Subject: a hand for our remote-service robots

Our operators sit at a desk and work through a robot in another building. Its arms are good, but its grippers cannot use things made for people. Please design a multi-fingered robot hand with its wrist and forearm. We expect to take ten a year.

The test job is a 250 ml slim can, 53 mm across and 134 mm tall: the hand must hold it and lift its ring pull unaided. Every joint of a finger has to follow the operator's own, at 180 degrees a second, and the wrist at 120. We need 40 N at any fingertip for a short push, 2 kg carried in the hand, and contact forces that the operator can feel. The wrist should bend 50 degrees toward the palm, 25 back and 15 to each side.

The whole unit should weigh no more than 4 kg, reach no more than 600 mm from the arm's flange to the fingertips, and stay within 160 mm across the forearm. It bolts to an ISO 9409-1-50-4-M6 flange (four M6 on a 50 mm circle, 31.5 mm pilot, 6 mm dowel) and gets 24 V at 16 A and a CAN bus.

It works in dry, heated rooms next to people. When the stop is pressed, the motors lose power, but the wrist must not drop, the sensors must keep reporting, and a bystander must be able to open the fingers. The moving wrist must not catch hair or clothing, and its covering has to come off without tools.

We aim at 60,000 euros a piece in parts and assembly, with very little to spend on tooling. You have your prototype shop for machining, sheet metal, welding and printing, and the usual suppliers of castings, mouldings, gears, springs, coatings, electronics and soft goods.

# The design

**How many fingers, and what each joint must carry**

The operator's joints have to be copied one by one, so fingers that close by a single motor are out. One finger lifts the ring pull while others hold the can, so I need a thumb, two holding fingers and a free index. A fourth finger would add four motors and ball screws, about 380 g, and 28 mm of palm. I stop at three fingers and a thumb. With four joints each and a two-axis wrist, that makes eighteen drives.

A finger is 48 mm from knuckle to middle joint, 29 mm on to the end joint, and 35 mm from there to the edge of its nail. A push of 40 N there asks 4.5 N m of the knuckle (112 mm), 2.6 N m of the middle joint and 1.4 N m of the end joint. The longer thumb asks at most 5.1 N m of its base. At the wrist, 235 mm away, it is 9.4 N m.

**Where the motors go**

The first idea is a motor in each link. A 16 mm motor that gives 23 mN m at peak would need about 200:1 for the knuckle, before losses. With only a 3.9:1 gearhead its case is already 69 mm long, against a 48 mm link. So the motors sit in the forearm and tendons do the pulling.

The tendon is a 0.8 mm polyethylene braid that breaks near 1,300 N. Steel rope would tire on my smallest pulleys, which are only ten tendon diameters across. Lined conduits lead the tendons over the joints, so that one joint's motion does not pull another's tendon, but they cost friction. The thumb's end joint settles the pull: 1.4 N m on a 6.5 mm drum is 215 N. About 500 degrees of conduit bends at a friction of 0.06 pass on 59 %, and the pivots 95 %, so the motor must pull about 380 N. I set 450 N at peak and 250 N continuous.

A winch drum of 5 mm radius would load its gearhead with 2.25 N m. A ball screw of 1 mm lead needs 80 N mm for the same pull, so a small gearhead will do. The nut's carrier holds both tendons of a joint. One runs straight forward and the other round a return pulley, so one motor bends and straightens.

**Getting enough torque in a slim finger**

At the knuckle, 450 N on a radius of 8.5 mm gives 3.8 N m, short of 4.5 even without friction. So the tendon runs over a guide wheel on the joint, round a moving pulley on the base link and back to an anchor. That doubles the lever to 17 mm and the torque to 7.6 N m before losses. The thumb's base does the same at 12 mm. The middle joint has two moving pulleys on a rocker, whose drive links work a lever on the next link. Spread, opposition and end joints pull directly on drums.

Moving pulleys need twice the tendon speed, so these joints get the larger motor of the same 16 mm family. The thumb's base is the hardest: 2 x 12 mm x 3.14 rad/s is 75 mm/s, or 17,600 rpm at the motor. That takes 21 V, plus 2 V for the rated current.

Two strands press a knuckle with 900 N. In bending, two lined bushes of 3 x 3 mm share that at 50 MPa. In straightening, the strands pull just outside one bush, which then sees about 110 MPa, of some 140 that such bushes bear in slow motion. Ball bearings of this size would dent. The links are milled from 7075. The knuckle blocks are 42CrMo4, because the guide wheels run on journals that are part of them.

Each fingertip has a six-axis force sensor between its steel frame and its padded core, and every joint has an angle sensor, since tendons stretch. A spring-steel nail stands 2.5 mm beyond the pad, with a 0.3 mm edge to get under the ring pull.

**A wrist with 32 conduits through it**

The conduits should pass close to both wrist axes, or their length changes with every bend. The wrist is therefore a hollow cross in a fork. Its 27 x 13 mm opening takes them in eight columns of four, with the hub's cable beside them.

Two push rods work the palm, together for pitch and against each other for yaw. With one rod for each axis, 600 N on the least lever of about 13.5 mm gives 8.1 N m, short of 9.4. Two together give 16.2.

The palm is two 4 mm plates, 20.6 mm apart, tied by posts and a bulkhead that also stops the spread tendons' conduits.

**Eighteen drives in one forearm**

Sixteen screws stand in a four by four grid. The wrist's two sit in the wide gap between the first two rows, 17.4 mm from their nearest neighbours, which leaves 1.4 mm between motor cases. The end plates are 116 mm across flats. Motors and screws stand in line, and the wrist's centre comes 288 mm from the arm's flange.

Four rails tie the end plates and carry a driver board each, one for each digit. Two 25 mm fans at the rear draw room air past the tendons first and then the motors. The stop switch cuts the motor rail only, and the sensors hang on a separate one. The wrist's motors have spring-applied brakes that close when power goes. The digits have none, so they can be opened by hand.

**Ten a year and hardly any tooling**

The price rules out dies and injection moulds. Metal pieces are milled, turned or laser cut, apart from the coiled springs, covers are sintered in PA12, and only the shaped rubber pads need simple press moulds. Motors of one family, ball screws, bushes and pins are bought. A moulded bellows for the wrist would need its own tool and would shut out the cooling air. A sewn cloth sleeve, cuff and glove, held by hook-and-loop tape, needs only a form to stretch it over, and lets the air in at the glove.

**Putting it together**

Digits are built from the tip to the knuckle. The thumb goes into a bracket under the palm, and the fingers stand between the palm plates with the cross. Screws, carriers and guide rods go on the bearing plate, and the motors follow as one module that plugs into its couplings. The hand slides on to the guide rods, the push rods are coupled and the rails tie the plates. Conduits and tendons are then fed in, and hollow adjusters behind the wrist set the preload. Shells and cloth come last. For service the cloth pulls off and the shells unscrew. The arm flange is bolted up first; the forearm's collar slips over it and takes four screws from the sides.

**Check against the brief**

- Fingertip force, 40 N: met by estimate in a digit's bending plane, to be tested. Missed sideways, where a finger's spread gives about 30 N (3.9 N m at 131 mm) and the thumb's opposition 22 N (3.2 N m at 145 mm). Both need a moving pulley like the knuckle's and the larger motor, which brings even the thumb to about 42 N (2 x 22 N, less 5 % in the pulley). That adds about 90 g and a few millimetres of forearm, as the thumb's nut must then travel 38.5 mm where 37 are free, and the room for the pulleys in the palm has to be worked out. The thumb's 42 N rest on estimated friction, with 5 % to spare, and are to be tested. Estimated peaks are 5.5, 3.8 and 1.7 N m in the fingers and 6.9, 4.0 and 1.6 in the thumb. The thumb's end joint has the least to spare.
- 2 kg: met by estimate when the digits share it. One straight finger holds it in bending (2.1 N m against about 3.1 continuous), but sideways it needs 2.5 N m against 2.2, so only for a short time until the moving pulley raises the 2.2 to about 4.2. The wrist needs 4.6 N m, plus the hand's own weight, against about 9 continuous.
- Speed: met by calculation at rated pull, except at the thumb's base, and for the wrist on one axis at a time only; both at full speed would need more than 24 V. Moving together they reach about 75 degrees a second each: is that enough for your operators? The thumb's base has under 1 V to spare, less the drop in leads and driver, which has to be worked out, so its speed isn't shown and is to be tested; at peak pull it runs out of voltage and slows. Whichever proves too slow needs a faster winding and a driver for more current.
- Joint-by-joint following: met, except that a finger spreads past about 10 degrees only if its neighbour moves too. Do your operators need more from one finger alone? Then the fingers must stand further apart than 28 mm.
- Wrist: met, with 60 degrees toward the palm (50 asked), 30 back (25) and 20 to each side (15). In the full bend the push rods lift the palm's back plate off the front one by an estimated 0.5 mm at peak; the stress in plate and posts has to be worked out before release.
- Can and ring pull: to be tested.
- Contact forces: sensed at every tip; the feel at the desk is to be tested.
- Mass, 4 kg: missed. I estimate 4.6 kg, of which motors and screws take 1.8. The larger motors for the sideways push make it 4.7, and I see no cheap way to shed 0.7 kg with eighteen drives: can your arm carry that besides the 2 kg in the hand?
- Reach: met, 523 mm over the nail, of 600. Forearm: met, 136 mm over the corners and under 150 at the cuff, of 160.
- Flange, supply and bus: met. The controller must hold the total to 14 A, under a 15 A fuse.
- Stop: provided for; the hold of the wrist's brakes and the force needed to open the fingers are to be tested.
- Covered wrist: provided for, by cloth from forearm to palm that comes off its tape without tools. Its creases aren't in the model; whether they stay clear of the push rods and the cross is to be tested. The air comes in unfiltered, and the digits have no seals, which dry rooms allow, but an opened can may splash: the finger boards still need a protective coating. The continuous ratings count on the fans, whose flow is to be tested.
- Work next to people: missed at the digits, whose joints and wire loops lie open. There they can pinch a bystander's finger or catch hair, so the glove must run on over them as cloth fingers, with pads and nails left bare. They may part only beyond the knuckles, as two 1 mm layers of cloth would take 2 of the 3 mm in which these spread; whether they keep fingertips out, stay clear of tendons and wire loops, let each finger bend and spread freely and still let the air in has to be tested.
- Price: not costed. One motor family, stock bearings and work without dies serve it, but suppliers' quotes and your shop's hours must show whether it keeps to 60,000 euros.

I have yet to draw the cloth fingers and the sideways pulleys with their motors into the model that follows. Both hold up its release, as does the stress in the palm's plate and posts; the cloth fingers come first, because people stand beside this hand.

design.py (build123d, millimetres) builds the pieces and their assembly, and ends with product, the parts list, where each made piece names the folder of its shop programs. Its other words: bodies: what moves as one, the first standing still; joins: how the copies of a body hold; joints: a tree, each at 0 in the pose drawn; loops: pins that close a linkage; couples: gears, screws, belts and cables; springs: their two ends; cables: drawn only; order: each copy with the way it comes from, and how far; show: about six seconds of the product at work; stands: false if it is held, hung or bolted down; mounted: what a wall, door or bench holds; slings: cloth or cord fast to two bodies; bends: pressed aside as the other moves; yearly: how many are made in a year; spec: the ratings, loads, sizes and flows of such a product; drives: what moves each axis; tools: tool points with their payload. Part 1 of 4:

FILE: design.py
"""Tendon-driven robot hand: three fingers, a thumb, a two-axis wrist and a forearm that holds the eighteen drives."""

import math
from collections import defaultdict

from build123d import *


# In every link x runs toward the tip and z toward the back of the hand, and flexion turns about +y.
# An outline is a list of corners, counter-clockwise: (u, v) is sharp, (u, v, r) runs round a circle there, -r into a hollow.

WRIST_AT = (68, 28, 313.5)
WRIST_PITCH, PITCH_RANGE, YAW_RANGE = 45, (-30, 60), (-20, 20)
FINGER_PITCH = 28
KNUCKLES = {"index": (123, FINGER_PITCH), "middle": (121, 0), "ring": (117, -FINGER_PITCH)}
THUMB_AT = (71.5, FINGER_PITCH, -38.5)
POSE = {"index": (2, 71, 24), "middle": (-13, 37, -9), "ring": (-11, 37, -9), "thumb": (18, 55, 6)}
TIP_L = 32

# Ratings: N in a tendon and in a push rod of the wrist, rated and peak; degrees a second; kg in the hand
TENDON_PULL, JOINT_SPEED = (250, 450), 180
WRIST_PUSH, WRIST_SPEED = (350, 600), 120
PAYLOAD = 2
FRICTION, PULLEY_YIELD = 0.06, (0.96, 0.91, 0.9, 0.95)  # of the greased braid in its liner; what the pulleys and pivots of a digit's four drives pass on

# Pins, fits and fasteners; screws in metal, the ball nuts, the adjusters and the M4 nuts go in with removable thread lock
PIN, SPREAD_PIN = 3, 4
RUNNING, TIGHT = 0.05, 0.02  # play of what slides on a bought pin or in a seat, and interference of what is pressed
LEAD_IN, SLOT_PLAY = 0.3, 0.12
CLEAR = {1.6: 1.8, 2: 2.4, 2.2: 2.4, 3: 3.4, 4: 4.5, 6: 6.6}
PITCH = {1.6: 0.35, 2: 0.4, 3: 0.5, 4: 0.7}
SINK = 2.24  # a countersunk head, in diameters
TAPPING_PILOT, TAPPING_L = 1.7, 6.5
JOINT_BUSH, SPREAD_BUSH, PULLEY_BUSH = (PIN, 4.5, 3), (SPREAD_PIN, 5.5, 4), (5, 7, 5)  # bore, outside, width; the tendons would dent ball bearings this small
WHEEL_BUSH = (6, 8, 3)  # on the journals of a knuckle's nose
JOINT_COLLAR, SPREAD_COLLAR, WHEEL_BOSS = 6.5, 8, 10  # greased thrust faces round the bushes
THRUST_BEARING = (4, 11, 7, 6.4)  # bore, outside, width, inner ring
JOINT_SEAT, SPREAD_SEAT = JOINT_BUSH[1], SPREAD_BUSH[1]  # H7: the bushes are sold oversize
THRUST_SEAT = THRUST_BEARING[1] - 0.01  # N7
SENSOR_D, SENSOR_H, SENSOR_SINK = 9.5, 2.2, 0.5  # a recess round the bush centres the sensor
MAGNET_D, MAGNET_H, SHAFT_END = 6, 1, 1.1  # the ring magnet sits on the end of the shaft, which stands out so far

# Tendons and their pulleys: radii are to the middle of the tendon
TENDON, CONDUIT = 0.8, 1.6  # pre-stretched polyethylene braid, 1300 N, in a coil of square wire whose liner of PTFE-filled PEEK runs on through each stop; liners, end beads and ferrules are not drawn
CONDUIT_BEND = 12
BEAD_SEAT = 2.8  # diameter and depth of the room for a tendon's end bead of 2.4
GROOVE, RIM = 1, 0.5
PULLEY_R, SMALL_PULLEY_R, RETURN_R = 5.25, 4, 4.5  # each is as wide as its bush
WHEEL_W = 2.8
STOP_HOLE, WAY_HOLE, TENDON_HOLE = 2.1, 1.9, 1.2  # for a conduit's ferrule, a conduit that passes, a bare tendon
STOP_DEPTH, FLARE = 2, 0.5  # a tendon leaves its hole by a flared and polished mouth

# Across a digit, from its middle
FINGER_Y = 10.5
CHEEK_IN, CHEEK_OUT = 6, 9
NOSE_Y, BLADE_Y = 2.85, 3
LANE_Y, SIDE_PLATE_Y, SIDE_PLATE_T = 7.6, 10.8, 1.2
FORK_IN, FORK_OUT = 4, 7
ROCKER_Y, ROCKER_T, ROCKER_ARM = 1.55, 1.2, 11
DRIVE_LINK_L, DRIVE_LINK_Y, DRIVE_LINK_T, LINK_PIN_L = 19, 3.1, 2.5, 11.8
END_PLAY = 0.05
SHELL_WALL, HORN_WALL = 1.2, 1.45
ROCKER_R, ROCKER_SEAT, ROCKER_COLLAR, ROCKER_WAIST = 5, 6, 7, (5.6, 1.6)  # the plates round their pivot, their seats on the hub, its collar between them and the groove where a tendon passes
WHEEL_COLLAR = WHEEL_BUSH[2] - WHEEL_W / 2
WHEEL_Y = CHEEK_IN - END_PLAY - WHEEL_COLLAR

# Knuckle block and base link
KNUCKLE_L, KNUCKLE_Y, NOSE_R, NOSE_ROOT = 9, 10, 3.5, 4.2
WAY_Y, FLEXOR_Y, EXTENSOR_Y, HOLE_STEP, HOLE_EDGE = 3.8, 4.4, 8.2, 2.8, 1.8
WAY_SPLAY = 8  # the conduits' holes close in by so many degrees, and aim between the guide wheels
SPREAD_R, SPREAD_Z, SPREAD_BAND, SPREAD_STOP_Y = 11.5, 3, 6, 10  # the spread tendons on their drum: radius, height and the drum's width; their stops in the bulkhead
EAR_AT, EAR_END, EAR_T = 73, 13.5, 2.5  # the ears at the drum's ends: degrees from the nose, outer radius, thickness
EXTENSOR_SLOPE, ANCHOR_POST = 10, (2.8, -6, 3.7)  # the straightening tendon's hole aims at the hub; its spliced eye lies on a post: behind the block's face, z, depth
POST_NECK, POST_HEAD = (3.6, 1.8), (6, 0.8)  # diameter and length; the head keeps the eye on
BRIDGE_GAP, BRIDGE_T = 2.55, 6
AXLE_HEAD, AXLE_HEAD_H = 10, 1
SIDE_SCREWS = [(-2.1, 4.8), (2.1, -4.8)]
THUMB_SCREWS = [(22, -10.5), (25, -6)]
LOBE_R = 5.5
WEB_TOP, BRIDGE_X, BRIDGE_Z = 12, 5.5, (12.5, 22.5)
BEAD_X = -0.8  # the well in a finger's bridge for the bead of the middle joint's straightening tendon
BASE_PAD_SLOPE = 6
COVER_SCREWS, COVER_LOBE = [(36.5, 15.2), (41.8, 15.2)], 2.6
SMALL_LINK_END = (3.2, 8.4, 2.2)

FINGER = dict(
    back=19, height=10, wheel=8.5, normal=45, along=12, extensor=(12, 14), length=48, web=(10.5, 14),
    pivot=(29, 5.5), lever=(10, 45), end=(29, 0), hub=4.5, entry=(7.5, 6.5), screws=[(13, 10), (18.5, 10)], film=16.5, far=-1,
    stops={"flexor": (0, 3), "anchor": (0, -6.6), "extensor": (0, 9.8), "way": (2.6, 8), "top anchor": (3.4, 20.4)}, dip=15,  # y, z in web and bridge, and the flexor's slope
    crests={"middle flexor": (-0.4, 6.1, -8), "middle extensor": (0.5, 7.5, 0), "end flexor": (-2.1, 6.6, 2), "end extensor": (2.1, 6.6, 2)}, arch=((43, 11.5, 0), (43, 10, 0)),  # the conduits at the nose: y, z, slope; at the middle joint: x, z, slope
    ranges=((-20, 20), (-15, 90), (0, 90), (-10, 80)),
    joints=("spread", "knuckle", "middle joint", "end joint"))
THUMB = dict(
    back=18, height=13.5, wheel=12, normal=-27, along=16, extensor=(11, 14), length=54, web=(17, 20.5),
    pivot=(38, -4), lever=(10.5, 35), end=(36, -12), hub=JOINT_COLLAR / 2, entry=(9.4, 2), screws=[(17, -4.5), (22.5, -4.5)], film=19, far=1,
    stops={"flexor": (0, -10.5), "anchor": (0, -17), "extensor": (0, -0.2), "way": (2.8, -0.4), "top anchor": (0, 23.4)}, dip=0,  # the last is measured along the bridge
    crests={"middle flexor": (1, -10.6, 3), "middle extensor": (0, 6, -20), "end flexor": (-1.7, 4.7, -14), "end extensor": (1.7, 4.7, -14)}, arch=((49, 7, 0), (55, 4.5, -35)),
    ranges=((-90, 15), (-35, 35), (-10, 60), (0, 80)),
    joints=("opposition", "base", "middle joint", "end joint"))

BASE_OUTLINE = [(48, 0, LOBE_R), (47, 8.3, -2.5), (*COVER_SCREWS[1], COVER_LOBE), (*COVER_SCREWS[0], COVER_LOBE), (25, 15, -4), (*FINGER["extensor"], 3),
                (10, 20.8, -3.5), (BRIDGE_X, BRIDGE_Z[1]), (-4.7, BRIDGE_Z[1]), (-1.3, 11.7, -2.6)]
THUMB_SOLE, THUMB_WEB_TOP = -20, 2
THUMB_BASE_OUTLINE = [(6, THUMB_SOLE + 3, 3), (30.5, THUMB_SOLE + 3, 3), (45, -12.5, -4), (54, 0, LOBE_R), (22.5, 18, 3.2), (9, 18, 3.5), (2, 14.3, -2.6)]
THUMB_WINDOWS = [[(13.5, 6.5, 2.1), (15.8, 5.3, 2.1), (20, 13.5, 2.1), (17.5, 14.5, 2.1)], [(27.5, 3, 2.1), (45.5, 2.4, 2.1), (31, 9, 2.1)]]
SIDE_PLATE_OUTLINE = [(0, 0, 9.7), (10.5, 1.4), (15.6, 4.4, 0.8), (17.2, 9.7), (13.9, 10), (5, 1.7), (0.6, 5.3), (0.6, 10.7), (3.5, 13.7), (-2.8, 13.2, 1)]

# Middle link and tip
DRUM_R, FORK_R, FORK_DEPTH, TWIN_Y, LEVER_EYE = 6.5, 7, 8.5, 1.3, 3.6
MIDDLE_OUTLINE = [(13.2, -9.1, -2.1), (*FINGER["end"], FORK_R), (18.5, 10, 2.6), (10.1, 10, 2.6), (5.4, 5.2, -2.1)]
MIDDLE_RELIEF = [(-10, -15), (13.4, -15), (7.5, 3), (7.5, 15), (-10, 15)]
THUMB_MIDDLE_OUTLINE = [(12, -16.5, 2.5), (*THUMB["end"], FORK_R), (24.5, -2, 3.5), (12, 1, 2.6), (6.9, 1, -2.1)]
THUMB_MIDDLE_RELIEF = [(-10, -25), (9, -25), (9, 10), (-10, 10)]
TONGUE_Z, TONGUE_Y, TONGUE_END = 3, 6.5, 22.5
FIN_X, FIN_TOP, TIP_SCREW, TIP_ANCHOR = (8, 12), 10, (10, 8), (6.8, 7.2)  # x of the flexing tendon's hole, z of the straightening one's
FORCE_X, FORCE_D, FORCE_H, FORCE_PCD = 16.5, 13, 5, 7.5
TIP_Y, TIP_REAR, TIP_NOSE, TIP_Z, TIP_ROUND, TIP_SKIN = 9.5, 7.5, 23, (-7, 3.5), 6.5, 1.5
CORE_REAR, CORE_SINK = 9, 0.8
NAIL_X, NAIL_END, NAIL_Z, NAIL_T, NAIL_Y, NAIL_SCREW = 23.4, 35, 4.5, 1.2, 5.5, 26.5
NAIL_EDGE, NAIL_BEVEL, NAIL_SINK = 0.3, 25, 3.8  # the edge's thickness, the bevel's degrees, the screw's head
AMPLIFIER = (2, 11.5, 6, 3)  # x from, x to, half width, height

# Covers and pads of the digits
BASE_COVER_ROWS = [(15, 10.5, 31.9, 8.5), (29, 10.5, 30.2, 8.5), (40, 10.5, 28, 7.5), (45.5, 10.5, 25.2, 5), (48.6, 8.8, 21, 3), (55, 8.8, 15, 2), (59, 8.8, 7, 2)]  # x, half width, top, corner
BASE_COVER_SIDE = [(18.4, 20.5), (30.8, 16.4), (36, 12.3), (41.3, 7.3), (48, 0, -6.2), (54.4, 0.7), (56.4, 0.7), (58.5, 6.9), (58.5, 35), (16, 35), (18.8, 27.5)]
BASE_COVER_WINDOW, BASE_COVER_SLOT = (46.5, 7.3), (26, 21, 7, 1.8, -11)
FINGER_BOARD = (6, 31.2, 8, 22, 0.8)  # x from, x to, half width, underside, thickness
FINGER_BOARD_SCREWS = [(22, 4.3), (22, -4.3)]
SENSOR_PLUG = 14.4  # x of the socket under the board, for the base link's sensors
BASE_PAD_SIDE = [(10.6, -9.85), (37.3, -9.85), (39.3, 12), (18.9, 13.2), (16.6, 4.9), (11.1, 1.9)]
MIDDLE_PAD_SIDE = [(14, -10), (22.5, -8.7), (23, -4.5), (22, 3.4), (19.7, 5.4), (3.6, 7.4), (5.8, -1.5), (11.7, -4.3)]
MIDDLE_COVER_SIDE = [(3.3, 7.9), (20, 5.9), (23.6, 10), (23.9, 21), (1.4, 21)]
THUMB_BASE_PAD = (3, 33, 2.5)  # x from, x to, thickness
THUMB_PAD_SIDE = [(12, -25.5), (25.5, -25), (32, -17.5), (33, -8.4), (8, -8.9), (7.5, -15.3)]
THUMB_COVER_SIDE = [(6, -8.4), (30.5, -7.9), (30.5, 6.4), (4.8, 6.4), (5.6, 2)]
TIP_COVER_SIDE = [(0, 0, -5.4), (7.4, 4), (17, 4), (21, 6.8), (21.5, 10.6), (4, 15, 3), (-1.2, 9.2), (-1.2, 5.6)]
TIP_NOTCH = (17.8, 4.6, 3)  # in the lower edge of the cover's sides: x, z, diameter
TIP_RIBS, TIP_RIB_Y = (12.1, 19.5), 5.3  # the cover's ribs stand on the frame, the first against its fin
BASE_FILM, MIDDLE_FILM, FILM_T = (24, 2 * CHEEK_OUT), (7, 2 * FORK_OUT), 0.5  # contact sensors between links and pads
TIE_AT, TIE_SLOPE = (41, 9.6), 25

# Loops of wire, as x and z: the flexible circuits in the palm's coordinates, the others in the base link's
FLEX_LOOPS = {"index": [(101, 22), (105, 32), (97, 68), (107, 79), (124, 64), (125.5, 38)], "middle": [(101, 22), (105, 32), (102.5, 48), (112, 69), (131, 62), (120, 42)],
              "ring": [(99, 22), (104.5, 32), (95, 64), (107, 75), (117, 66), (114.5, 42)]}
WIRE_LOOPS = {"index": [(58, 22), (66, 14)], "middle": [(49, 23), (54, 33), (56, 21)], "ring": [(49, 23), (52, 32), (58, 24)]}
TIP_SLACK = [(7, 10.5), (17, -10.5)]  # x and y of a bight under the middle cover, which the end joint draws out
THUMB_WIRES = [[(-15, -14), (-4, -22), (22, -3)], [(-15, -12), (-4, -19.5), (21, -1.5)], [(-15, -10), (-3, -17), (20, 0)], [(-14, -6), (-2, -11), (19, 1.5)]]
THUMB_LOOP = [(8, 26), (30, 29), (41, 42), (56, 36), (65, 18)]

# Palm: x from the wrist's centre
PLATE_IN, PLATE_T, PALM_Y, LUG_R = 10.3, 4, 42, 6
BULKHEAD_X, BULKHEAD_WINDOW = (76, 82), (12, 14.6)
BULKHEAD_SCREWS = [(79, 13), (79, -14)]
BULKHEAD_FOOT, FOOT_SCREWS = (14, 5.5), [(x, y) for y in (37.5, -37.5) for x in (65.5, 73)]  # a foot under the back plate behind each outer stop: length, thickness
COLLAR_H = PLATE_IN - FINGER["height"] - END_PLAY
TAIL_POSTS = [(20, way * 18) for way in (1, -1)]  # tie the plates just clear of the cross, where the push rods lift the one off the other
POSTS, POST_D, POST_PILOT, POST_THREAD = [(36, 25), (42, -30), *TAIL_POSTS], 8, (6, 1.5), 8.2
BRACKET_SCREWS, BRACKET_BAR = [(53.5, 9.5), (85.8, 9.5)], (3.5, 14, -22)
THUMB_BAY = (57.5, 74, 82, 9.5)  # room for the thumb's conduits when it opens flat: x from, x to in the front plate and in the bracket, y
FRONT_WINDOW = (47, 72, -23, -7)
PALM_SHELL_SCREWS, KEY_HOLE = [(97, 14), (88, -14), (72, -30)], 3.5  # the key reaches them through the pad
PALM_COVER_SCREWS, PALM_COVER_SCREW_Z = (92.3, 97.5), 12.3
PALM_DECK_SCREWS = [(86, 38.5), (94.5, -18)]  # at the foot of wells in the cover's deck
PALM_WINDOW = (46, 11, 30)  # x, and y from and to: the way up to the hub board
OPPOSITION_R, OPPOSITION_T, OPPOSITION_KEY, DRUM_FLANGE, DRUM_RIM, NIPPLE = 10.5, 4, -7.3, 1.1, 12.5, (3, 10)  # the tendon's barrel nipple: diameter, and radius of its seat
STOP_BRIDGE = (44, 52.5, 58.5, 13, 8)  # raised on the front plate, with a lug on each side of the drum: x from, x of the notch, x to, its half width and the notch's
PALM_WALL, PALM_SEAM, PALM_COVER_REAR = 2, 6, 41
PALM_COVER_FRONT, PALM_COVER_TOP, PALM_COVER_ROUND = (108, 104), 32, 3
FLEX_NOTCH, HEAD_SEAT = (12, 9), (4.6, 1)  # width and depth of the notches in its brow; diameter and depth of the seats for its screws' heads
PALM_HUMP = (32, 42, 76, 90)  # half width, top, x where the top ends, x at its foot
PALM_FLOOR = (-21, -19)
PALM_SOLE = [(62, -PALM_Y), (103, -PALM_Y), (103, -17), (107, -12), (109, 12), (109, 39.5), (115, 41), (115, PALM_Y + PALM_WALL), (93, PALM_Y + PALM_WALL), (93, 3), (62, 3)]
PALM_STRUT = [(93, -21), (115, -21), (105.5, PALM_SEAM - 0.2), (84, PALM_SEAM - 0.2), (84, 0), (90, -0.7), (105, -6), (107.5, -19), (93, -19)]
PALM_PAD_T = 6
HUB_BOARD, HUB_SCREWS = (48, 90, -37, 9), [(53, -32), (53, 4), (85, -16.5)]
HUB_PLUG, HUB_THUMB, HUB_FLEX = (52, -14), 69, (4, -5.2, -FINGER_PITCH)  # its sockets: wrist lead, x of the thumb's, y of the flexible circuits, which pass on both sides of the cover's well
HUB_SENSORS = [(57.5 + 7 * k, -2) for k in range(4)]  # sockets for the sensors of yaw and spread
BOARD_T, SPACER_D, SPACER_H = 1.6, 6, 3

# Wrist: a cross in a fork, tilted by two push rods, together for pitch and against each other for yaw
CROSS, CROSS_BAR, CROSS_PIN = (14, 36, 20), 9, 18  # its hub, the side of the ends to which it tapers, the length of its end pins
CROSS_BLEND, WAY_CORNER = 6, 4.2
CROSS_WAY, WAY_GAP, WAY_STEP = (27, 13), 3, (2, 2.4)  # and the places of the conduits in it
TAIL_R, TAIL_NECK = 11, (5, 8)  # the front plate's tail; x and radius of the hollows where the back plate widens
TAIL_RIB = (44, 4.5, 8, 3.1)  # a rib from each lug along the back plate: x of its end, width, height, radius at the lug
YAW_WELL = 9  # room between the ribs to press the yaw bush in
HORN, HORN_Y, HORN_R = (22, 105), (3.5, 16), 4.3  # radius and bearing of the rod ends' balls on the palm; the lugs that carry them
ROD_END = (9, 14, 4, 5.4)  # ball, head, head's width, ball's neck
WIDE_END, NARROW_END, PUSH_LINK_L = (10, 26), (6, 22), 41  # ball's width and shank's length
SHOULDER_SCREW = (16, 5, 7, 3)  # shoulder, thread, head's diameter and height
ARM_Y, ARM_T, ARM_W, ARM_POCKET = 41, 12, 22, 0.7  # the fork's arms: inner face, thickness, width, and the pockets that they stand in
ARM_HEAD, ARM_HEAD_T, ARM_NECK, ARM_WINDOW = 9, 5, 12, (-59, -19, 6.5)  # the window: x from, x to, half width
ARM_SCREWS = [(3.7, 3), (-3.7, 3), (8, 9), (-8, 9)]  # in a foot: along its width, and from its inner face
PITCH_MAGNET_SINK = 0.4  # the pitch magnet sits behind its pin's chamfer, 0.7 clear of the bush

# Forearm: z runs along it toward the hand from the wrist's centre, x downward
FOREARM_AF, FOREARM_DIAGONAL, FOREARM_WALL, FOREARM_CORNER = 116, 125, 2.5, 11
FRONT_Z, BEARING_Z, RETAINER_Z, REAR_Z, FLANGE_Z = (-76, -70), (-144, -136), (-146, -144), (-266, -260), (-288, -266)
CELL_ROWS, CELL_COLUMNS = (-34.5, -7.5, 13.5, 34.5), (33, 11, -11, -33)
CELL_TURNS = ((225, 135, 300, 330), (300, 60, 315, 0), (225, 135, 300, 0), (315, 60, 275, 15))  # each carrier points where its neighbours leave room
PUSH_AT, PUSH_GUIDE = (-21, 22), 10.5
FLEXOR_AT, RETURN_AT, ROD_AT = 5, 8, (9.5, -5.5)  # from a screw's axis
CABLE_WAY, CABLE_BUSH = (3.5, 0), (8, 10, 7, 14)  # bore, outside, length, flange
RAIL_W, RAIL_T, RAIL_GROOVE = 14, 5, 1
SHELL_SCREWS_Z = (-95, -156)
MOTOR_D, MOTOR_PCD, MOTOR_PILOT, MOTOR_SHAFT, MOTOR_SEAT = 16, 13, 8, (3, 11), 3.5
GEARHEAD_L, ENCODER_L, MOTOR_L = 13, 7, {"Motor case": 59, "Long motor case": 69, "Wrist motor case": 81}
MOTOR_POSTS = [(26, -46), (26, 46), (-29, 46), (-10, -47)]
COUPLING = (10, 15, 5)  # diameter, length, a hub's length
SCREW_D, SCREW_LEAD = 6, 1
NUT_D, NUT_L, NUT_THREAD, NUT_NOSE = 12, 10, 10, 6
RING_D, TRUNNION = 13.4, 4
CARRIER_R, CARRIER_BOSS, CARRIER_Z, CARRIER_MID = 9.2, 3.8, (-13, -5, NUT_NOSE / 2 + BEAD_SEAT, 8), -103.5  # from the trunnions: the boss's tail, the fork, the front plate, behind which a bead lies clear of the ring
TUBE_BUSH, TUBE_L, TUBE_BORE, CLEVIS = (12, 14, 6), 64, (7, 50), (7.5, 4.5)  # nut to ball; the slot's root behind the ball, the tip before it
YOKE_R = 7.5
ROD_SEAT = 3
ADJUSTER, ADJUSTER_STEM = (9, 5, 2.5, -78), (2.4, 6.5)  # thread's length, head across flats, its height, z of the tip; the stem's diameter and length
TENSION_CAP, CAP_BORE = (3.6, 8, 5, 10), (2.5, 6.8)  # diameter and length under the head, the head's diameter, the whole length
TENSION_SPRING = (0.6, 5, 8, 16)  # wire, outside, active coils, free length: 15 N with the cap seated, 8 N after the 3.9 that a tendon stretches at peak
RETAINER_SCREWS = [(x, way * y) for way in (1, -1) for x, y in ((-34.5, 22), (-9, 22), (3, 10), (3, 35), (24, 11), (24, 33), (33, 22))]
RETAINER_OUTLINE = [(46.5, -36, 3), (46.5, 33, 3), (38, 38, 3), (-3, 45, -4), (-14, 48, 3), (-20, 46.5, 3), (-29, 46, -4.7), (-39, 37.5, 3), (-48, 28, 3), (-48, 18, 3), (-46, 9, -4), (-46, -7, -4),
                    (-48, -15, 3), (-48, -24, 3), (-46, -31.5, -4), (-39, -39, 3), (-31, -47, 3), (-21, -47, 3), (-10, -47, -5), (6, -45.5, 3), (19, -46.5, 2), (26, -46, -4.7)]
RETURN_PIN, RETURN_BED, RETURN_Z = 10, 9, BEARING_Z[0] + SPREAD_PIN / 2
DRIVER_BOARD, DRIVER_Z, DRIVER_SCREWS = (74, 56), -209, (-33, 0, 33)
DRIVER_PLUGS, DRIVER_SUPPLY = [(x, way) for way in (1, -1) for x in (0.5, 20.5)], -22.5  # sockets along the long edges
CONTROLLER_BOARD, CONTROLLER_SCREWS = (-26, 37, -50, 50), [(x, y) for x in (-10, 22) for y in (-46, 46)]
CONTROLLER_DRIVERS = [(32.5, -2, 90), (-21.5, 0, -90), (-12, -38.3, 0), (15, -38.3, 0)]  # place and angle of the socket for each driver board
CONTROLLER_INLET, CONTROLLER_DATA, CONTROLLER_HUB, CONTROLLER_PITCH = 19, -23.5, (0, 45), (11.5, 45)
CONTROLLER_WRIST, CONTROLLER_BRAKES, CONTROLLER_FANS = [(19.3, -29), (-5.2, -29)], [(11.5, -11.5), (-3.5, -11.5)], [(-21, 41), (-21, 46.8)]
SOCKET_BOX, SOCKET_WALL, SOCKET_SCREWS = (37.5, 57, 26.5, 21), 5, [(46, 23.3), (46, -23.3)]  # x from, x to, half width, height
SOCKET_Y, SOCKET_THREAD, SOCKET_WAY = 11.5, 16, (39, 45)
FAN, FAN_T, FAN_PITCH, FAN_LUG = 25, 10, 20, 5
FAN_AT, FAN_SLOT, FAN_ARCS = (-44, 20), (9, 5.4), ((22, 137), (184, 274))  # the guard's slots lie over the blades, clear of the collar: radius and width, and from and to which degree
VENT_D, VENT_AT, VENTS = 8, (-2, 0), [(8, 45), (17.5, 48), (-46, 9), (-48.5, -7), (-46, -31.5), (38, 0)]  # in each cell of the front bulkhead; through the bearing plate and its retainer
INLET_D, INLETS = 12, [(24, 46.5), (27, -47), (-30, 46.5), (-46.5, 9)]  # beside the cells in the front bulkhead
AIR_WAY, SHELL_LAND = 1, 9  # the shells are hollowed so deep, but for lands over the rails and the end plates
FLANGE_D, FLANGE_CUP, FLANGE_FLOOR, FLANGE_DOWEL = 66, 54, 8, (30, 22.5)
COLLAR_AF, COLLAR_L = 74, 11
ISO_PCD, ISO_PILOT, ISO_SCREW, ISO_PIN = 50, (31.5, 3), 6, 6  # ISO 9409-1-50-4-M6

# Cloth: rows are sections from an inner to an outer point (x, z from the wrist's centre), half widths on the thumb's and the far side, fullness, and share of octagon
CLOTH = 1
HEM_SLOPE = 21
GLOVE_BOX = (-50, -75.5, 61)  # rear, hem and top, measured along and across the hem
GLOVE_ROWS = [(-18, -96, 96, -53, 49, 49, 7, 0), (-27, -84, 94.5, -40, 50, 49, 7, 0), (-27, -74, 89, -21, 52, 50, 4.6, 0), (-24.5, -69.5, 76, -7, 53, 52, 4, 0), (-23, -67, 59, 12, 57, 57.5, 3.6, 0),
              (-23, -64.5, 39, 32, 51, 60.5, 3, 0), (-24.5, -62.5, 18, 50, 58, 61.5, 2.7, 0), (-27, -62, -8, 54.5, 55, 60.5, 2.5, 0), (-30, -62, -28, 53.7, 59, 59, 2.5, 0),
              (-37, -62, -40, 54, 59.2, 59.2, 2.5, 0), (-50, -61, -54, 55, 59.5, 59.5, 2.5, 0.3), (-73, -59, -73, 58, 59.5, 59.5, 2.5, 1)]
GLOVE_BAND, GLOVE_SEATS = (65, 77, 0.02), (52, 70, 6, 20)  # the lapped seam along its back: from and to which 96th, and how proud; where it is taped to the palm cover
CUFF_ROWS = [(-29, -63.2, 54.7, 60, 0), (-36, -68, 55.5, 61, 0), (-48, -72.5, 56.5, 62, 0.2), (-59, -70, 59, 62.5, 0.5), (-63, -66, 59.5, 61, 0.8), (-66.5, -66, 63, 63.5, 0.9),
             (-70, -61.5, 61.5, 61.5, 1)]  # x, bottom, top, half width, share of octagon
CUFF_FULLNESS, CUFF_RIBS = 2.5, (48, 0.008)  # knitted ribs on each half, and how proud

CAN_D, CAN_H, CAN_RIM = 53, 134, 50.5

LOW = (Align.CENTER, Align.CENTER, Align.MIN)
X, Y, Z = Vector(1, 0, 0), Vector(0, 1, 0), Vector(0, 0, 1)
CUT = Mode.SUBTRACT


def polar(r, degrees, centre=(0, 0)):
    return centre[0] + r * math.cos(math.radians(degrees)), centre[1] + r * math.sin(math.radians(degrees))


def turned(point, degrees):
    return polar(point[0], degrees, polar(point[1], degrees + 90))


def bearing_of(a, b):
    return math.degrees(math.atan2(b[1] - a[1], b[0] - a[0]))


def thickness(span):
    return span[1] - span[0]


def at_y(points, y):
    return [(p[0], y, p[1]) for p in points]


def at_z(points, z):
    return [(p[0], p[1], z) for p in points]


def outline(corners, plane=Plane.XY):
    """The sketch that a belt round the corners encloses."""
    circles = [(*c, 0)[:3] for c in corners]
    normals = [bearing_of(a, b) - math.degrees(math.acos((a[2] - b[2]) / math.dist(a[:2], b[:2]))) for a, b in zip(circles, circles[1:] + circles[:1])]
    with BuildSketch(plane) as sketch:
        with BuildLine():
            for k, (u, v, r) in enumerate(circles):
                before, after, following = normals[k - 1], normals[k], circles[(k + 1) % len(circles)]
                sweep = (after - before) % 360 if r > 0 else -((before - after) % 360)
                if r:
                    ThreePointArc(*(polar(r, before + sweep * part, (u, v)) for part in (0, 0.5, 1)))
                Line(polar(r, after, (u, v)), polar(following[2], after, following))
        make_face()
    return sketch.sketch


def side(corners, y0, y1, mode=Mode.ADD):
    """An outline in x and z, extruded from y0 to y1."""
    extrude(outline(corners, Plane.XZ.offset(-y0)), amount=y1 - y0, dir=Y, mode=mode)


def plan(corners, z0, z1, mode=Mode.ADD):
    """An outline in x and y, extruded from z0 to z1."""
    extrude(outline(corners, Plane.XY.offset(z0)), amount=z1 - z0, dir=Z, mode=mode)


def box(u0, u1, v0, v1, r=0):
    return [(u0 + r, v0 + r, r), (u1 - r, v0 + r, r), (u1 - r, v1 - r, r), (u0 + r, v1 - r, r)]


def rods(d, spots, along, length, mode=Mode.ADD):
    with Locations(*(Plane(spot, z_dir=along).location for spot in spots)):
        Cylinder(d / 2, length, align=LOW, mode=mode)


def holes(d, spots, along, depth, mouth=0):
    """Holes from the spots; mouth is the width of a 90 degree chamfer or countersink."""
    rods(d, spots, along, depth, CUT)
    if mouth:
        with Locations(*(Plane(spot, z_dir=along).location for spot in spots)):
            Cone(d / 2 + mouth, d / 2, mouth, align=LOW, mode=CUT)


def sunk_holes(thread, spots, along, depth):
    holes(CLEAR[thread], spots, along, depth, (SINK * thread - CLEAR[thread]) / 2)


def blind_threads(thread, spots, along, depth):
    """Threads at their major diameter, with the tap drill's run-on."""
    holes(thread, spots, along, depth)
    holes(thread - PITCH[thread], spots, along, depth + 3 * PITCH[thread])


def flared_holes(d, spots, along, length, mouth):
    holes(d, spots, along, length, mouth)
    holes(d, [Vector(spot) + along * length for spot in spots], -along, length, mouth)


def conduit_stops(spots, along, length, depth=STOP_DEPTH, flare=0):
    """Seats for the conduits' ferrules; only the tendon goes on."""
    holes(STOP_HOLE, spots, along, depth)
    holes(TENDON_HOLE, [Vector(spot) + Vector(along) * length for spot in spots], -Vector(along), length, flare)


def sensor_seats(spots, along):
    holes(SENSOR_D + RUNNING, spots, along, SENSOR_SINK)


def eased(rows):
    """Rows with their corners cut twice, so that a loft through them is fair and never overshoots."""
    for _ in range(2):
        rows = [rows[0], *(tuple(u + share * (v - u) for u, v in zip(a, b)) for a, b in zip(rows, rows[1:]) for share in (0.25, 0.75)), rows[-1]]
    return rows[:1] + rows[2:-2] + rows[-1:]


def lathe(corners, mode=Mode.ADD):
    """An outline in r and z, revolved about z."""
    revolve(outline(corners, Plane.XZ), Axis.Z, mode=mode)


def octagon(wall=0):
    """The forearm's section, a square with wide chamfers, wall outside the plates' edges."""
    out = FOREARM_AF / 2 - FOREARM_CORNER
    aside = (FOREARM_DIAGONAL / 2 - FOREARM_CORNER) * math.sqrt(2) - out
    return [(*turned((out, way * aside), 90 * k), FOREARM_CORNER + wall) for k in range(4) for way in (-1, 1)]


# ---------------------------------------------------------------- Digits


def knuckle_holes(kind):
    """Where the tendons and conduits enter a knuckle block, as y and z."""
    top, slope = kind["height"] - HOLE_EDGE, math.radians(EXTENSOR_SLOPE)
    second, tangent = top - HOLE_STEP, kind["wheel"] / math.cos(slope) - (kind["back"] + KNUCKLE_L / 2) * math.tan(slope)
    return {"flexor": (FLEXOR_Y, -top), "flexor anchor": (-FLEXOR_Y, -top), "extensor": (EXTENSOR_Y, tangent),
            "middle flexor": (-WAY_Y, top) if kind is FINGER else (WAY_Y, -second), "middle extensor": (WAY_Y, top), "end flexor": (-WAY_Y, second), "end extensor": (WAY_Y, second)}


def conduit_way(kind, name, along):
    """A point in a conduit's hole through a knuckle block, so far from its middle, and the hole's direction."""
    y, z = knuckle_holes(kind)[name]
    way = Vector(*polar(1, -math.copysign(WAY_SPLAY, y)))
    return Vector(-kind["back"], y, z) + way * along, way


def on_ear(way, out, along):
    """A point on the ear to that side, as x and y, measured out from the spread axis and along the tendon."""
    x, y = turned((out, -along), EAR_AT)
    return x - FINGER["back"], way * y


def spread_drum():
    """Both spread tendons lie on it over the whole range, so that the pair keeps its length and its lever, and run straight on into the ears."""
    root, axis, hollow = SPREAD_R - TENDON / 2, -FINGER["back"], 2.1
    rear = polar(root, math.degrees(math.acos(-KNUCKLE_L / 2 / root)), (axis, 0))
    foot = EAR_AT + math.degrees(math.asin(hollow / (root + hollow)))
    flank = on_ear(1, math.sqrt(root * (root + 2 * hollow)), 0)
    heel = on_ear(1, root - 3.5, EAR_T)
    with BuildSketch(Plane.XY.offset(SPREAD_Z)) as drum:
        with BuildLine():
            RadiusArc(rear, polar(root, foot, (axis, 0)), root)
            RadiusArc(polar(root, foot, (axis, 0)), flank, -hollow)
            Polyline(flank, on_ear(1, EAR_END, 0), on_ear(1, EAR_END, EAR_T), heel, (rear[0], heel[1]), rear)
        make_face()
        mirror(about=Plane.XZ)
    extrude(drum.sketch, amount=SPREAD_BAND / 2, both=True)
    for way in (1, -1):
        mouth, inner = (Vector(*on_ear(way, root + TENDON_HOLE / 2 + RUNNING, along), SPREAD_Z) for along in (EAR_T, 0))
        holes(TENDON_HOLE, [mouth], inner - mouth, EAR_T + hollow)


def anchor_post(kind):
    """So low that both strands of the straightening tendon stay on the hub when the digit is open, and the pair keeps its length."""
    return KNUCKLE_L / 2 - kind["back"] - ANCHOR_POST[0], ANCHOR_POST[1]


def pin_seat(spot, along, depth, d=PIN - TIGHT):
    """Reamed and blind, with the drill's run-on."""
    holes(d, [spot], along, depth, LEAD_IN)
    holes(round(d - 0.2, 1), [spot], along, depth + 0.7)


def knuckle(kind):
    """The block between the spread or opposition shaft and the first flexion shaft, which is its origin. Its journals carry the guide wheels and hold that shaft from cheek to cheek."""
    back, height, journal = kind["back"], kind["height"], CHEEK_IN - END_PLAY
    rear, rising = -back - KNUCKLE_L / 2, Vector(*at_y([polar(1, EXTENSOR_SLOPE)], 0)[0])
    spots = {name: Vector(rear, y, z) for name, (y, z) in knuckle_holes(kind).items()}
    with BuildPart() as block:
        side(box(rear, rear + KNUCKLE_L, -height, height), -KNUCKLE_Y, KNUCKLE_Y)
        side([(0, 0, NOSE_R), (-back, NOSE_R), (-back, -NOSE_R)], -NOSE_Y, NOSE_Y)
        rods(WHEEL_BUSH[0], [(0, -journal, 0)], Y, 2 * journal)
        top = height + COLLAR_H * (kind is FINGER)
        rods(SPREAD_COLLAR, [(-back, 0, top)], -Z, top + height + COLLAR_H)
        if kind is FINGER:
            spread_drum()
            front, wide = rear + KNUCKLE_L + NOSE_ROOT, NOSE_Y + NOSE_ROOT
            blend = [(-back, wide + 1, 0), (front - NOSE_ROOT, wide + 1, 0), (front, wide, -NOSE_ROOT), (front + 1, NOSE_Y, 0)]
            plan([(x, -y, r) for x, y, r in blend] + blend[::-1], -NOSE_R, SPREAD_Z)
        else:
            pin_seat((-back, OPPOSITION_KEY, height), -Z, 3.5)  # for the pin that keys the drum
        holes(SPREAD_PIN - TIGHT, [(-back, 0, top)], -Z, 3 * height, LEAD_IN)
        flared_holes(PIN - TIGHT, [(0, journal, 0)], -Y, 2 * journal, LEAD_IN)
        pin_seat(*at_y([anchor_post(kind)], KNUCKLE_Y), -Y, ANCHOR_POST[2])
        conduit_stops([spots["flexor"]], X, KNUCKLE_L, flare=FLARE)
        conduit_stops([spots["extensor"] - rising], rising, KNUCKLE_L + 2, STOP_DEPTH + 1)
        holes(TENDON_HOLE, [spots["flexor anchor"] + X * KNUCKLE_L], -X, KNUCKLE_L, FLARE)
        for name in kind["crests"]:
            mouth, way = conduit_way(kind, name, -KNUCKLE_L / 2 - 0.5)
            holes(WAY_HOLE, [mouth], way, KNUCKLE_L + 1)
    return block.part


def make_knuckle_block():
    return knuckle(FINGER)


def make_thumb_saddle():
    return knuckle(THUMB)


def turned_pin(profile):
    """A solid pin from its profile: diameter and z from the tip to the head."""
    steps = [(d / 2, z) for d, z in reversed(profile)]
    with BuildPart() as pin:
        lathe([(0, steps[0][1]), *steps, (0, steps[-1][1])])
    return pin.part


def post_profile():
    """The neck's shoulder at z = 0 stops on the knuckle block."""
    (neck, long), (head, high), tip = POST_NECK, POST_HEAD, ANCHOR_POST[2] - 0.1
    return [(PIN - 2 * LEAD_IN, tip), (PIN, tip - LEAD_IN), (PIN, 0), (neck, 0), (neck, -long), (head, -long), (head, -long - high)]


def make_anchor_post():
    return turned_pin(post_profile())


def on_wall(kind, out, along):
    """A point, as x and z, measured out along the axle of the flexing pulley and along its tendons."""
    return turned((out, along), kind["normal"])


def wall_normal(kind):
    return Vector(*at_y([polar(1, kind["normal"])], 0)[0])


def rim_of(kind):
    """The straightening tendon lies on the base link's hub at the radius of the guide wheels."""
    return kind["wheel"] - TENDON / 2


def stop_way(kind, name):
    """The direction of a hole in the web: a finger's flexor comes over the knuckle's nose, and dips toward its pulley."""
    return Vector(*at_y([polar(1, -kind["dip"] * (name == "flexor"))], 0)[0])


def finish_base_link(kind):
    """What finger and thumb share: the hub and lane of the straightening tendon, bush seats, pin holes and the holes of the web."""
    rim, (x, z), (rear, front) = rim_of(kind), kind["extensor"], kind["web"]
    lane_end, floor = x + SMALL_PULLEY_R + 3 * RIM, min(rim, z - SMALL_PULLEY_R - 2 * RIM)
    side([(-15, floor), (lane_end - 2.6, floor + 2.6, 2.6), (lane_end, z + 10), (-15, z + 10)], LANE_Y, CHEEK_OUT, CUT)
    rods(2 * rim, [(0, CHEEK_IN, 0)], Y, SIDE_PLATE_Y - CHEEK_IN)
    holes(JOINT_SEAT, [(0, SIDE_PLATE_Y, 0), (kind["length"], CHEEK_OUT, 0)], -Y, 2 * SIDE_PLATE_Y, LEAD_IN)
    sensor_seats([(0, -CHEEK_OUT, 0), (kind["length"], -CHEEK_OUT, 0)], Y)
    holes(JOINT_SEAT, at_y([(0, 0), (kind["length"], 0)], SENSOR_SINK - CHEEK_OUT), Y, CHEEK_OUT, LEAD_IN)
    flared_holes(SPREAD_SEAT, at_y([kind["pivot"]], -CHEEK_OUT), Y, 2 * CHEEK_OUT, LEAD_IN)
    holes(PIN - TIGHT, at_y([kind["extensor"]], LANE_Y), -Y, 2 * CHEEK_OUT, LEAD_IN)
    holes(2, at_y(SIDE_SCREWS, SIDE_PLATE_Y), -Y, SIDE_PLATE_Y)
    holes(SPREAD_PIN - TIGHT, at_y([on_wall(kind, kind["wheel"] + BRIDGE_GAP, kind["along"])], 0), wall_normal(kind), 2 * BRIDGE_T, LEAD_IN)
    spots = {name: (rear, y, z) for name, (y, z) in kind["stops"].items()}
    conduit_stops([spots["extensor"]], X, front - rear, flare=FLARE)
    dipping, past = stop_way(kind, "flexor"), round(STOP_HOLE * math.tan(math.radians(kind["dip"])), 1)
    conduit_stops([Vector(front, *kind["stops"]["flexor"]) - dipping * (front - rear + past)], dipping, front - rear + 1.6 * past, STOP_DEPTH + past / 2, FLARE + past / 2)
    holes(TENDON_HOLE, [(front, *kind["stops"]["anchor"])], -X, front - rear, FLARE)
    holes(WAY_HOLE, [(rear, way * spots["way"][1], spots["way"][2]) for way in (1, -1)], X, 7, LEAD_IN)


def make_base_link():
    heel = (*turned((33, 3 - rim_of(FINGER)), -BASE_PAD_SLOPE), 3)
    face, (rear, front) = FINGER["wheel"] + BRIDGE_GAP, FINGER["web"]
    foot = on_wall(FINGER, face, BRIDGE_Z[0] * math.sqrt(2) - face)
    with BuildPart() as link:
        side([(0, 0, rim_of(FINGER)), heel, *BASE_OUTLINE[:-1], on_wall(FINGER, face, face - BASE_OUTLINE[-2][0] * math.sqrt(2)), BASE_OUTLINE[-1]], -CHEEK_OUT, CHEEK_OUT)
        # Between the cheeks stay the web that stops the conduits and the bridge that carries the flexing pulley
        plan(box(front, 60, -CHEEK_IN, CHEEK_IN, 3.1), -15, 25, CUT)
        plan(box(BRIDGE_X, 30, -CHEEK_IN, CHEEK_IN, 3.1), WEB_TOP, 25, CUT)
        side([(-15, -15), (rear, -15), (rear, BRIDGE_Z[0]), foot, on_wall(FINGER, face, 25)], -CHEEK_IN, CHEEK_IN, CUT)
        finish_base_link(FINGER)
        y, z = FINGER["stops"]["top anchor"]
        holes(BEAD_SEAT, [(BEAD_X, y, BRIDGE_Z[1])], -Z, BRIDGE_Z[1] - z + BEAD_SEAT / 2)
        holes(TENDON_HOLE, [(BRIDGE_X + 1, y, z)], -X, BRIDGE_X + 1 - BEAD_X)
        holes(1.6, at_y(COVER_SCREWS, -CHEEK_OUT), Y, CHEEK_OUT)
    return link.part


def make_thumb_base_link():
    face, slope, (rear, front) = THUMB["wheel"] + BRIDGE_GAP, math.radians(THUMB["normal"]), THUMB["web"]
    with BuildPart() as link:
        side([(0, 0, rim_of(THUMB)), *THUMB_BASE_OUTLINE], -CHEEK_OUT, CHEEK_OUT)
        # One wall stays between the cheeks: square to the middle joint's tendons below, slanted above for the flexing pulley
        knee, eave = (face - rear * math.cos(slope)) / math.sin(slope), (face + BRIDGE_T - THUMB_WEB_TOP * math.sin(slope)) / math.cos(slope)
        side([(-20, -30), (rear, -30), (rear, knee), on_wall(THUMB, face, 40), (-20, 30)], -CHEEK_IN, CHEEK_IN, CUT)
        plan(box(front, 70, -CHEEK_IN, CHEEK_IN, 3.1), -30, THUMB_WEB_TOP, CUT)
        side([(70, 30), on_wall(THUMB, face + BRIDGE_T, 40), (eave, THUMB_WEB_TOP), (70, THUMB_WEB_TOP)], -CHEEK_IN, CHEEK_IN, CUT)
        for window in THUMB_WINDOWS:
            side(window, -CHEEK_OUT, CHEEK_OUT, CUT)
        finish_base_link(THUMB)
        seat, mouth = at_y([on_wall(THUMB, out, THUMB["stops"]["top anchor"][1]) for out in (face, face + BRIDGE_T)], 0)
        holes(TENDON_HOLE, [mouth], -wall_normal(THUMB), BRIDGE_T, 2 * FLARE)
        holes(BEAD_SEAT, [seat], wall_normal(THUMB), BEAD_SEAT)  # the bead goes in past the pulley's rim, and lies under the face
        holes(1.6, at_y(THUMB_SCREWS, -CHEEK_OUT), Y, CHEEK_OUT - CHEEK_IN)
    return link.part


def lever_pin(kind):
    return polar(kind["lever"][0], kind["lever"][1] - 90)


def tendon_slope(kind, way):
    """The direction, in degrees, of the hole that leads a tendon to the top (1) or underside (-1) of the tip's drum."""
    return bearing_of(kind["entry"], kind["end"]) + way * math.degrees(math.asin(DRUM_R / math.dist(kind["entry"], kind["end"])))


def end_stop(kind, way):
    """How far from the entry a conduit of the end joint stands in its seat, 4 short of the fork."""
    return (kind["end"][0] - FORK_DEPTH - kind["entry"][0]) / math.cos(math.radians(tendon_slope(kind, way))) - 4


def middle_link(kind, corners, relief):
    x, z = kind["end"]
    with BuildPart() as link:
        side([(0, 0, kind["hub"]), (*lever_pin(kind), LEVER_EYE), *corners], -FORK_OUT, FORK_OUT)
        side(relief, BLADE_Y, FORK_OUT, CUT)
        side(relief, -FORK_OUT, -BLADE_Y, CUT)
        side(box(x - FORK_DEPTH, x + FORK_DEPTH, z - 30, z + 30), -FORK_IN, FORK_IN, CUT)
        rods(JOINT_COLLAR, [(0, END_PLAY - CHEEK_IN, 0)], Y, 2 * (CHEEK_IN - END_PLAY))
        holes(PIN - TIGHT, [(0, END_PLAY - CHEEK_IN, 0)], Y, 2 * CHEEK_IN, LEAD_IN)
        flared_holes(JOINT_SEAT, at_y([lever_pin(kind)], -BLADE_Y), Y, 2 * BLADE_Y, LEAD_IN)
        sensor_seats([(x, -FORK_OUT, z)], Y)
        flared_holes(JOINT_SEAT, [(x, FORK_OUT, z)], -Y, 2 * FORK_OUT - SENSOR_SINK, LEAD_IN)
        for way in (1, -1):
            slope = tendon_slope(kind, way)
            conduit_stops(at_y([polar(-2, slope, kind["entry"])], way * TWIN_Y), at_y([polar(1, slope)], 0)[0], math.dist(kind["entry"], kind["end"]) + 2, end_stop(kind, way) + 2)
        blind_threads(1.6, at_y(kind["screws"], kind["far"] * FORK_OUT), -kind["far"] * Y, 3.2)
    return link.part


def make_middle_link():
    return middle_link(FINGER, MIDDLE_OUTLINE, MIDDLE_RELIEF)


def make_thumb_middle_link():
    return middle_link(THUMB, THUMB_MIDDLE_OUTLINE, THUMB_MIDDLE_RELIEF)

def force_screws(turn):
    return [polar(FORCE_PCD / 2, turn + 120 * k, (FORCE_X, 0)) for k in range(3)]


def make_tip_frame():
    drum, hub = DRUM_R - TENDON / 2, FORK_IN - LEAD_IN
    with BuildPart() as frame:
        side([(0, 0, drum), (8.3, TONGUE_Z - 2.1, -2.1), (TONGUE_END, TONGUE_Z), (TONGUE_END, drum)], -hub, hub)
        side(box(FIN_X[0], TONGUE_END, TONGUE_Z, drum), -TONGUE_Y, TONGUE_Y)
        side(box(*FIN_X, drum, FIN_TOP), -TONGUE_Y, TONGUE_Y)
        rods(JOINT_COLLAR, [(0, END_PLAY - FORK_IN, 0)], Y, 2 * (FORK_IN - END_PLAY))
        holes(PIN - TIGHT, [(0, END_PLAY - FORK_IN, 0)], Y, 2 * FORK_IN, LEAD_IN)
        holes(CLEAR[2], at_z(force_screws(0), drum), -Z, drum)
        holes(TENDON_HOLE, [(TIP_ANCHOR[0], -TWIN_Y, drum)], -Z, drum)  # both tendons run from the drum straight into their holes
        holes(TENDON_HOLE, [(FIN_X[0], 0, TIP_ANCHOR[1])], X, thickness(FIN_X))
        for way in (1, -1):
            blind_threads(1.6, at_y([TIP_SCREW], way * TONGUE_Y), -way * Y, 3.5)
    return frame.part


def fingertip(inset, rear):
    """The rounded form of the tip's pad, or of what lies inset under its skin."""
    half = TIP_Y - inset
    with BuildPart() as form:
        plan([(rear, -half), (TIP_NOSE, 0, half), (rear, half)], TIP_Z[0] + inset, TIP_Z[1])
        fillet(form.edges().group_by(Axis.Z)[0].sort_by(Axis.X)[1:], TIP_ROUND - inset)
    return form.part


def make_tip_core():
    floor, underside = TONGUE_Z - FORCE_H, TIP_Z[0] + TIP_SKIN
    with BuildPart() as core:
        add(fingertip(TIP_SKIN, CORE_REAR))
        plan([(NAIL_X, -NAIL_Y - 1), (NAIL_X + 0.6, 0, NAIL_Y + 1), (NAIL_X, NAIL_Y + 1)], TIP_Z[1], NAIL_Z)
        for way in (1, -1):  # lips that keep the nail from turning
            plan(box(NAIL_X, NAIL_SCREW, *sorted((way * (NAIL_Y + 0.2), way * (NAIL_Y + 1.5)))), TIP_Z[1], NAIL_Z + 0.5)
        plan(box(0, FORCE_X, -FORCE_D / 2 - 0.3, FORCE_D / 2 + 0.3), floor, NAIL_Z, CUT)
        holes(FORCE_D + 0.6, [(FORCE_X, 0, floor)], Z, 10)
        plan(box(0, TONGUE_END + 0.5, -TIP_Y, TIP_Y), TONGUE_Z - 0.8, NAIL_Z, CUT)  # only the sensor joins core and frame
        side([(TIP_REAR, -1), (11.5, TIP_Z[1]), (TIP_REAR, TIP_Z[1])], -TIP_Y, TIP_Y, CUT)
        sunk_holes(2, at_z(force_screws(60), underside + CORE_SINK), Z, 5)
        holes(SINK * 2, at_z(force_screws(60), underside), Z, CORE_SINK)
        holes(TAPPING_PILOT, [(NAIL_SCREW, 0, NAIL_Z)], -Z, TAPPING_L + 0.5)
    return core.part


def make_tip_pad():
    with BuildPart() as pad:
        add(fingertip(0, TIP_REAR))
        add(fingertip(TIP_SKIN, 0), mode=CUT)
        side([(TIP_REAR, -1), (11.5, TIP_Z[1]), (TIP_REAR, TIP_Z[1])], -TIP_Y, TIP_Y, CUT)
    return pad.part


def make_nail():
    nose, rise = NAIL_END - NAIL_Y, NAIL_T - NAIL_EDGE
    flat = NAIL_Y - rise / math.tan(math.radians(NAIL_BEVEL))
    half = [(0, 0), (NAIL_Y, 0), (NAIL_Y, NAIL_EDGE), (flat, NAIL_T), (0, NAIL_T)]
    with BuildPart() as nail:
        section = outline(half, Plane.YZ.offset(nose))
        extrude(section, amount=nose - NAIL_X, dir=-X)
        revolve(section, Axis((nose, 0, 0), -Z), 90)
        mirror(about=Plane.XZ)
        holes(CLEAR[2.2], [(NAIL_SCREW, 0, NAIL_T)], -Z, NAIL_T, (NAIL_SINK - CLEAR[2.2]) / 2)
    return nail.part


def pulley(radius, width, bore):
    root, rim = radius - TENDON / 2 + GROOVE / 2, radius + RIM
    with BuildPart() as wheel:
        lathe([(bore / 2, -width / 2), (rim, -width / 2), (rim, -GROOVE / 2), (root, 0, -GROOVE / 2), (rim, GROOVE / 2), (rim, width / 2), (bore / 2, width / 2)])
    return wheel.part


def make_moving_pulley():
    return pulley(PULLEY_R, PULLEY_BUSH[2], PULLEY_BUSH[1])


def make_small_pulley():
    return pulley(SMALL_PULLEY_R, JOINT_BUSH[2], JOINT_SEAT)


def guide_wheel(kind):
    with BuildPart() as wheel:
        add(pulley(kind["wheel"], WHEEL_W, WHEEL_BUSH[1]))
        Cylinder(WHEEL_BOSS / 2, WHEEL_COLLAR, align=LOW)
        Hole(WHEEL_BUSH[1] / 2)
    return wheel.part


def make_guide_wheel():
    return guide_wheel(FINGER)


def make_thumb_guide_wheel():
    return guide_wheel(THUMB)


def axle_profile():
    """Diameter and z from the tip on. The journal's shoulder at z = 0 stops on the bridge and sets the pulley's end play."""
    journal, under = PULLEY_BUSH[0], -2 * BRIDGE_GAP
    return [(SPREAD_PIN - 2 * LEAD_IN, BRIDGE_T), (SPREAD_PIN, BRIDGE_T - LEAD_IN), (SPREAD_PIN, 0), (journal, 0), (journal, under), (AXLE_HEAD, under), (AXLE_HEAD, under - AXLE_HEAD_H)]


def make_pulley_axle():
    return turned_pin(axle_profile())


def make_rocker_plate():
    with BuildPart() as plate:
        plan([(ROCKER_ARM, 0, 3), (0, 0, ROCKER_R), (-ROCKER_ARM, 0, 3), (0, 0, ROCKER_R)], 0, ROCKER_T)
        holes(PIN - TIGHT, [(ROCKER_ARM, 0, 0), (-ROCKER_ARM, 0, 0)], Z, ROCKER_T)
        holes(ROCKER_SEAT, [(0, 0, 0)], Z, ROCKER_T)
    return plate.part


def hub_profile():
    """Diameter and z from one end of the rocker's hub to its collar."""
    seat, end = ROCKER_SEAT + TIGHT, CHEEK_OUT - SPREAD_BUSH[2] - END_PLAY
    return [(seat - LEAD_IN, end), (seat, end - 2 * LEAD_IN), (seat, ROCKER_Y), (ROCKER_COLLAR, ROCKER_Y)]


def make_rocker_hub():
    """The plates are pressed against its collar on the bench. It reaches from bush to bush, and so takes the force that presses the pivot pin in."""
    half = [(d / 2, z) for d, z in hub_profile()]
    end = half[0][1]
    with BuildPart() as hub:
        lathe([(0, -end), *((r, -z) for r, z in half), *reversed(half), (0, end)])
        lathe(box(ROCKER_WAIST[0] / 2, ROCKER_COLLAR, -ROCKER_WAIST[1] / 2, ROCKER_WAIST[1] / 2), CUT)
        flared_holes(SPREAD_PIN - TIGHT, [(0, 0, -end)], Z, 2 * end, LEAD_IN / 2)
    return hub.part


def make_drive_link():
    """Pressed on the lever's pin at the origin; the other eye has a bush for the rocker's pin."""
    length = DRIVE_LINK_L
    with BuildPart() as link:
        plan([(0, 0, 2.9), (length / 2, -21.7, -20), (length, 0, 3.5), (length / 2, 21.7, -20)], 0, DRIVE_LINK_T)
        holes(PIN - TIGHT, [(0, 0, 0)], Z, DRIVE_LINK_T)
        holes(JOINT_SEAT, [(length, 0, 0)], Z, DRIVE_LINK_T)
    return link.part


def make_side_plate():
    with BuildPart() as plate:
        plan(SIDE_PLATE_OUTLINE, 0, SIDE_PLATE_T)
        holes(CLEAR[2], at_z(SIDE_SCREWS, 0), Z, SIDE_PLATE_T)
    return plate.part


def make_small_link():  # here it only holds the small pulley on its pin
    with BuildPart() as link:
        plan([SMALL_LINK_END, (*FINGER["extensor"], 3)], 0, SIDE_PLATE_T)
        holes(PIN - TIGHT, at_z([FINGER["extensor"]], 0), Z, SIDE_PLATE_T)
    return link.part


def make_thumb_side_plate():
    with BuildPart() as plate:
        plan([(0, 0, THUMB["wheel"] + 1), (*THUMB["extensor"], 3.5)], 0, SIDE_PLATE_T)
        holes(CLEAR[2], at_z(SIDE_SCREWS, 0), Z, SIDE_PLATE_T)
        holes(PIN + RUNNING, at_z([THUMB["extensor"]], 0), Z, SIDE_PLATE_T)
    return plate.part


def make_opposition_drum():
    rim, root = DRUM_RIM, OPPOSITION_R - TENDON / 2
    with BuildPart() as drum:
        lathe([(0, 0), (rim, 0), (rim, DRUM_FLANGE), (root, DRUM_FLANGE), (root, OPPOSITION_T - DRUM_FLANGE), (rim, OPPOSITION_T - DRUM_FLANGE), (rim, OPPOSITION_T), (0, OPPOSITION_T)])
        Cylinder(SPREAD_COLLAR / 2, OPPOSITION_T + COLLAR_H, align=LOW)
        holes(SPREAD_PIN - TIGHT, [(0, 0, OPPOSITION_T + COLLAR_H)], -Z, 2 * OPPOSITION_T, LEAD_IN)
        holes(PIN - TIGHT, [(0, OPPOSITION_KEY, 0)], Z, OPPOSITION_T)
        holes(NIPPLE[0], at_z([polar(NIPPLE[1], -NIPPLE_AT)], 0), Z, OPPOSITION_T)  # both flanges hold the nipple; saddle and bracket shut it in
    return drum.part


def trough(corners, half, radius, facing):
    """The blank of a pad (facing -1) or cover (1): its side view across the digit, rounded along its outer face."""
    with BuildPart() as blank:
        side(corners, -half, half)
        outer = max(blank.faces(), key=lambda face: facing * face.normal_at().Z * face.area)
        fillet([edge for edge in outer.edges() if abs(edge.center().Y) > half - 0.1], radius)
    return blank.part


def make_base_pad():
    with BuildPart() as pad:
        add(trough(BASE_PAD_SIDE, FINGER_Y, 3.5, -1))
        side(box(0, 45, -rim_of(FINGER) - FILM_T, 20), -CHEEK_OUT, CHEEK_OUT, CUT)
    return pad.part


def middle_pad(kind, corners, seat_from):
    """Thick where it is bonded to the link, thin where the base link's cheeks pass inside it."""
    floor, wide = kind["end"][1] - FORK_R, FINGER_Y - SHELL_WALL
    with BuildPart() as pad:
        add(trough(corners, FINGER_Y, 3, -1))
        side(box(0, 40, floor - FILM_T, 20), -FORK_OUT, FORK_OUT, CUT)
        side([(0, floor), (seat_from, floor), (seat_from, floor + FORK_R), (kind["end"][0] - LOBE_R, floor + FORK_R), (kind["end"][0] - LOBE_R, floor + 1), (40, floor + 1), (40, 20), (0, 20)], -wide, wide, CUT)
    return pad.part


def make_middle_pad():
    return middle_pad(FINGER, MIDDLE_PAD_SIDE, 13)


def make_thumb_middle_pad():
    return middle_pad(THUMB, THUMB_PAD_SIDE, 11)


def make_thumb_base_pad():
    x0, x1, thick = THUMB_BASE_PAD
    with BuildPart() as pad:
        plan(box(x0, x1, -CHEEK_OUT, CHEEK_OUT, 2), 0, thick)
    return pad.part


def arch(x, half, top, corner, bottom=-5):
    return outline([(-half, bottom), (half, bottom), (half - corner, top - corner, corner), (corner - half, top - corner, corner)], Plane.YZ.offset(x))
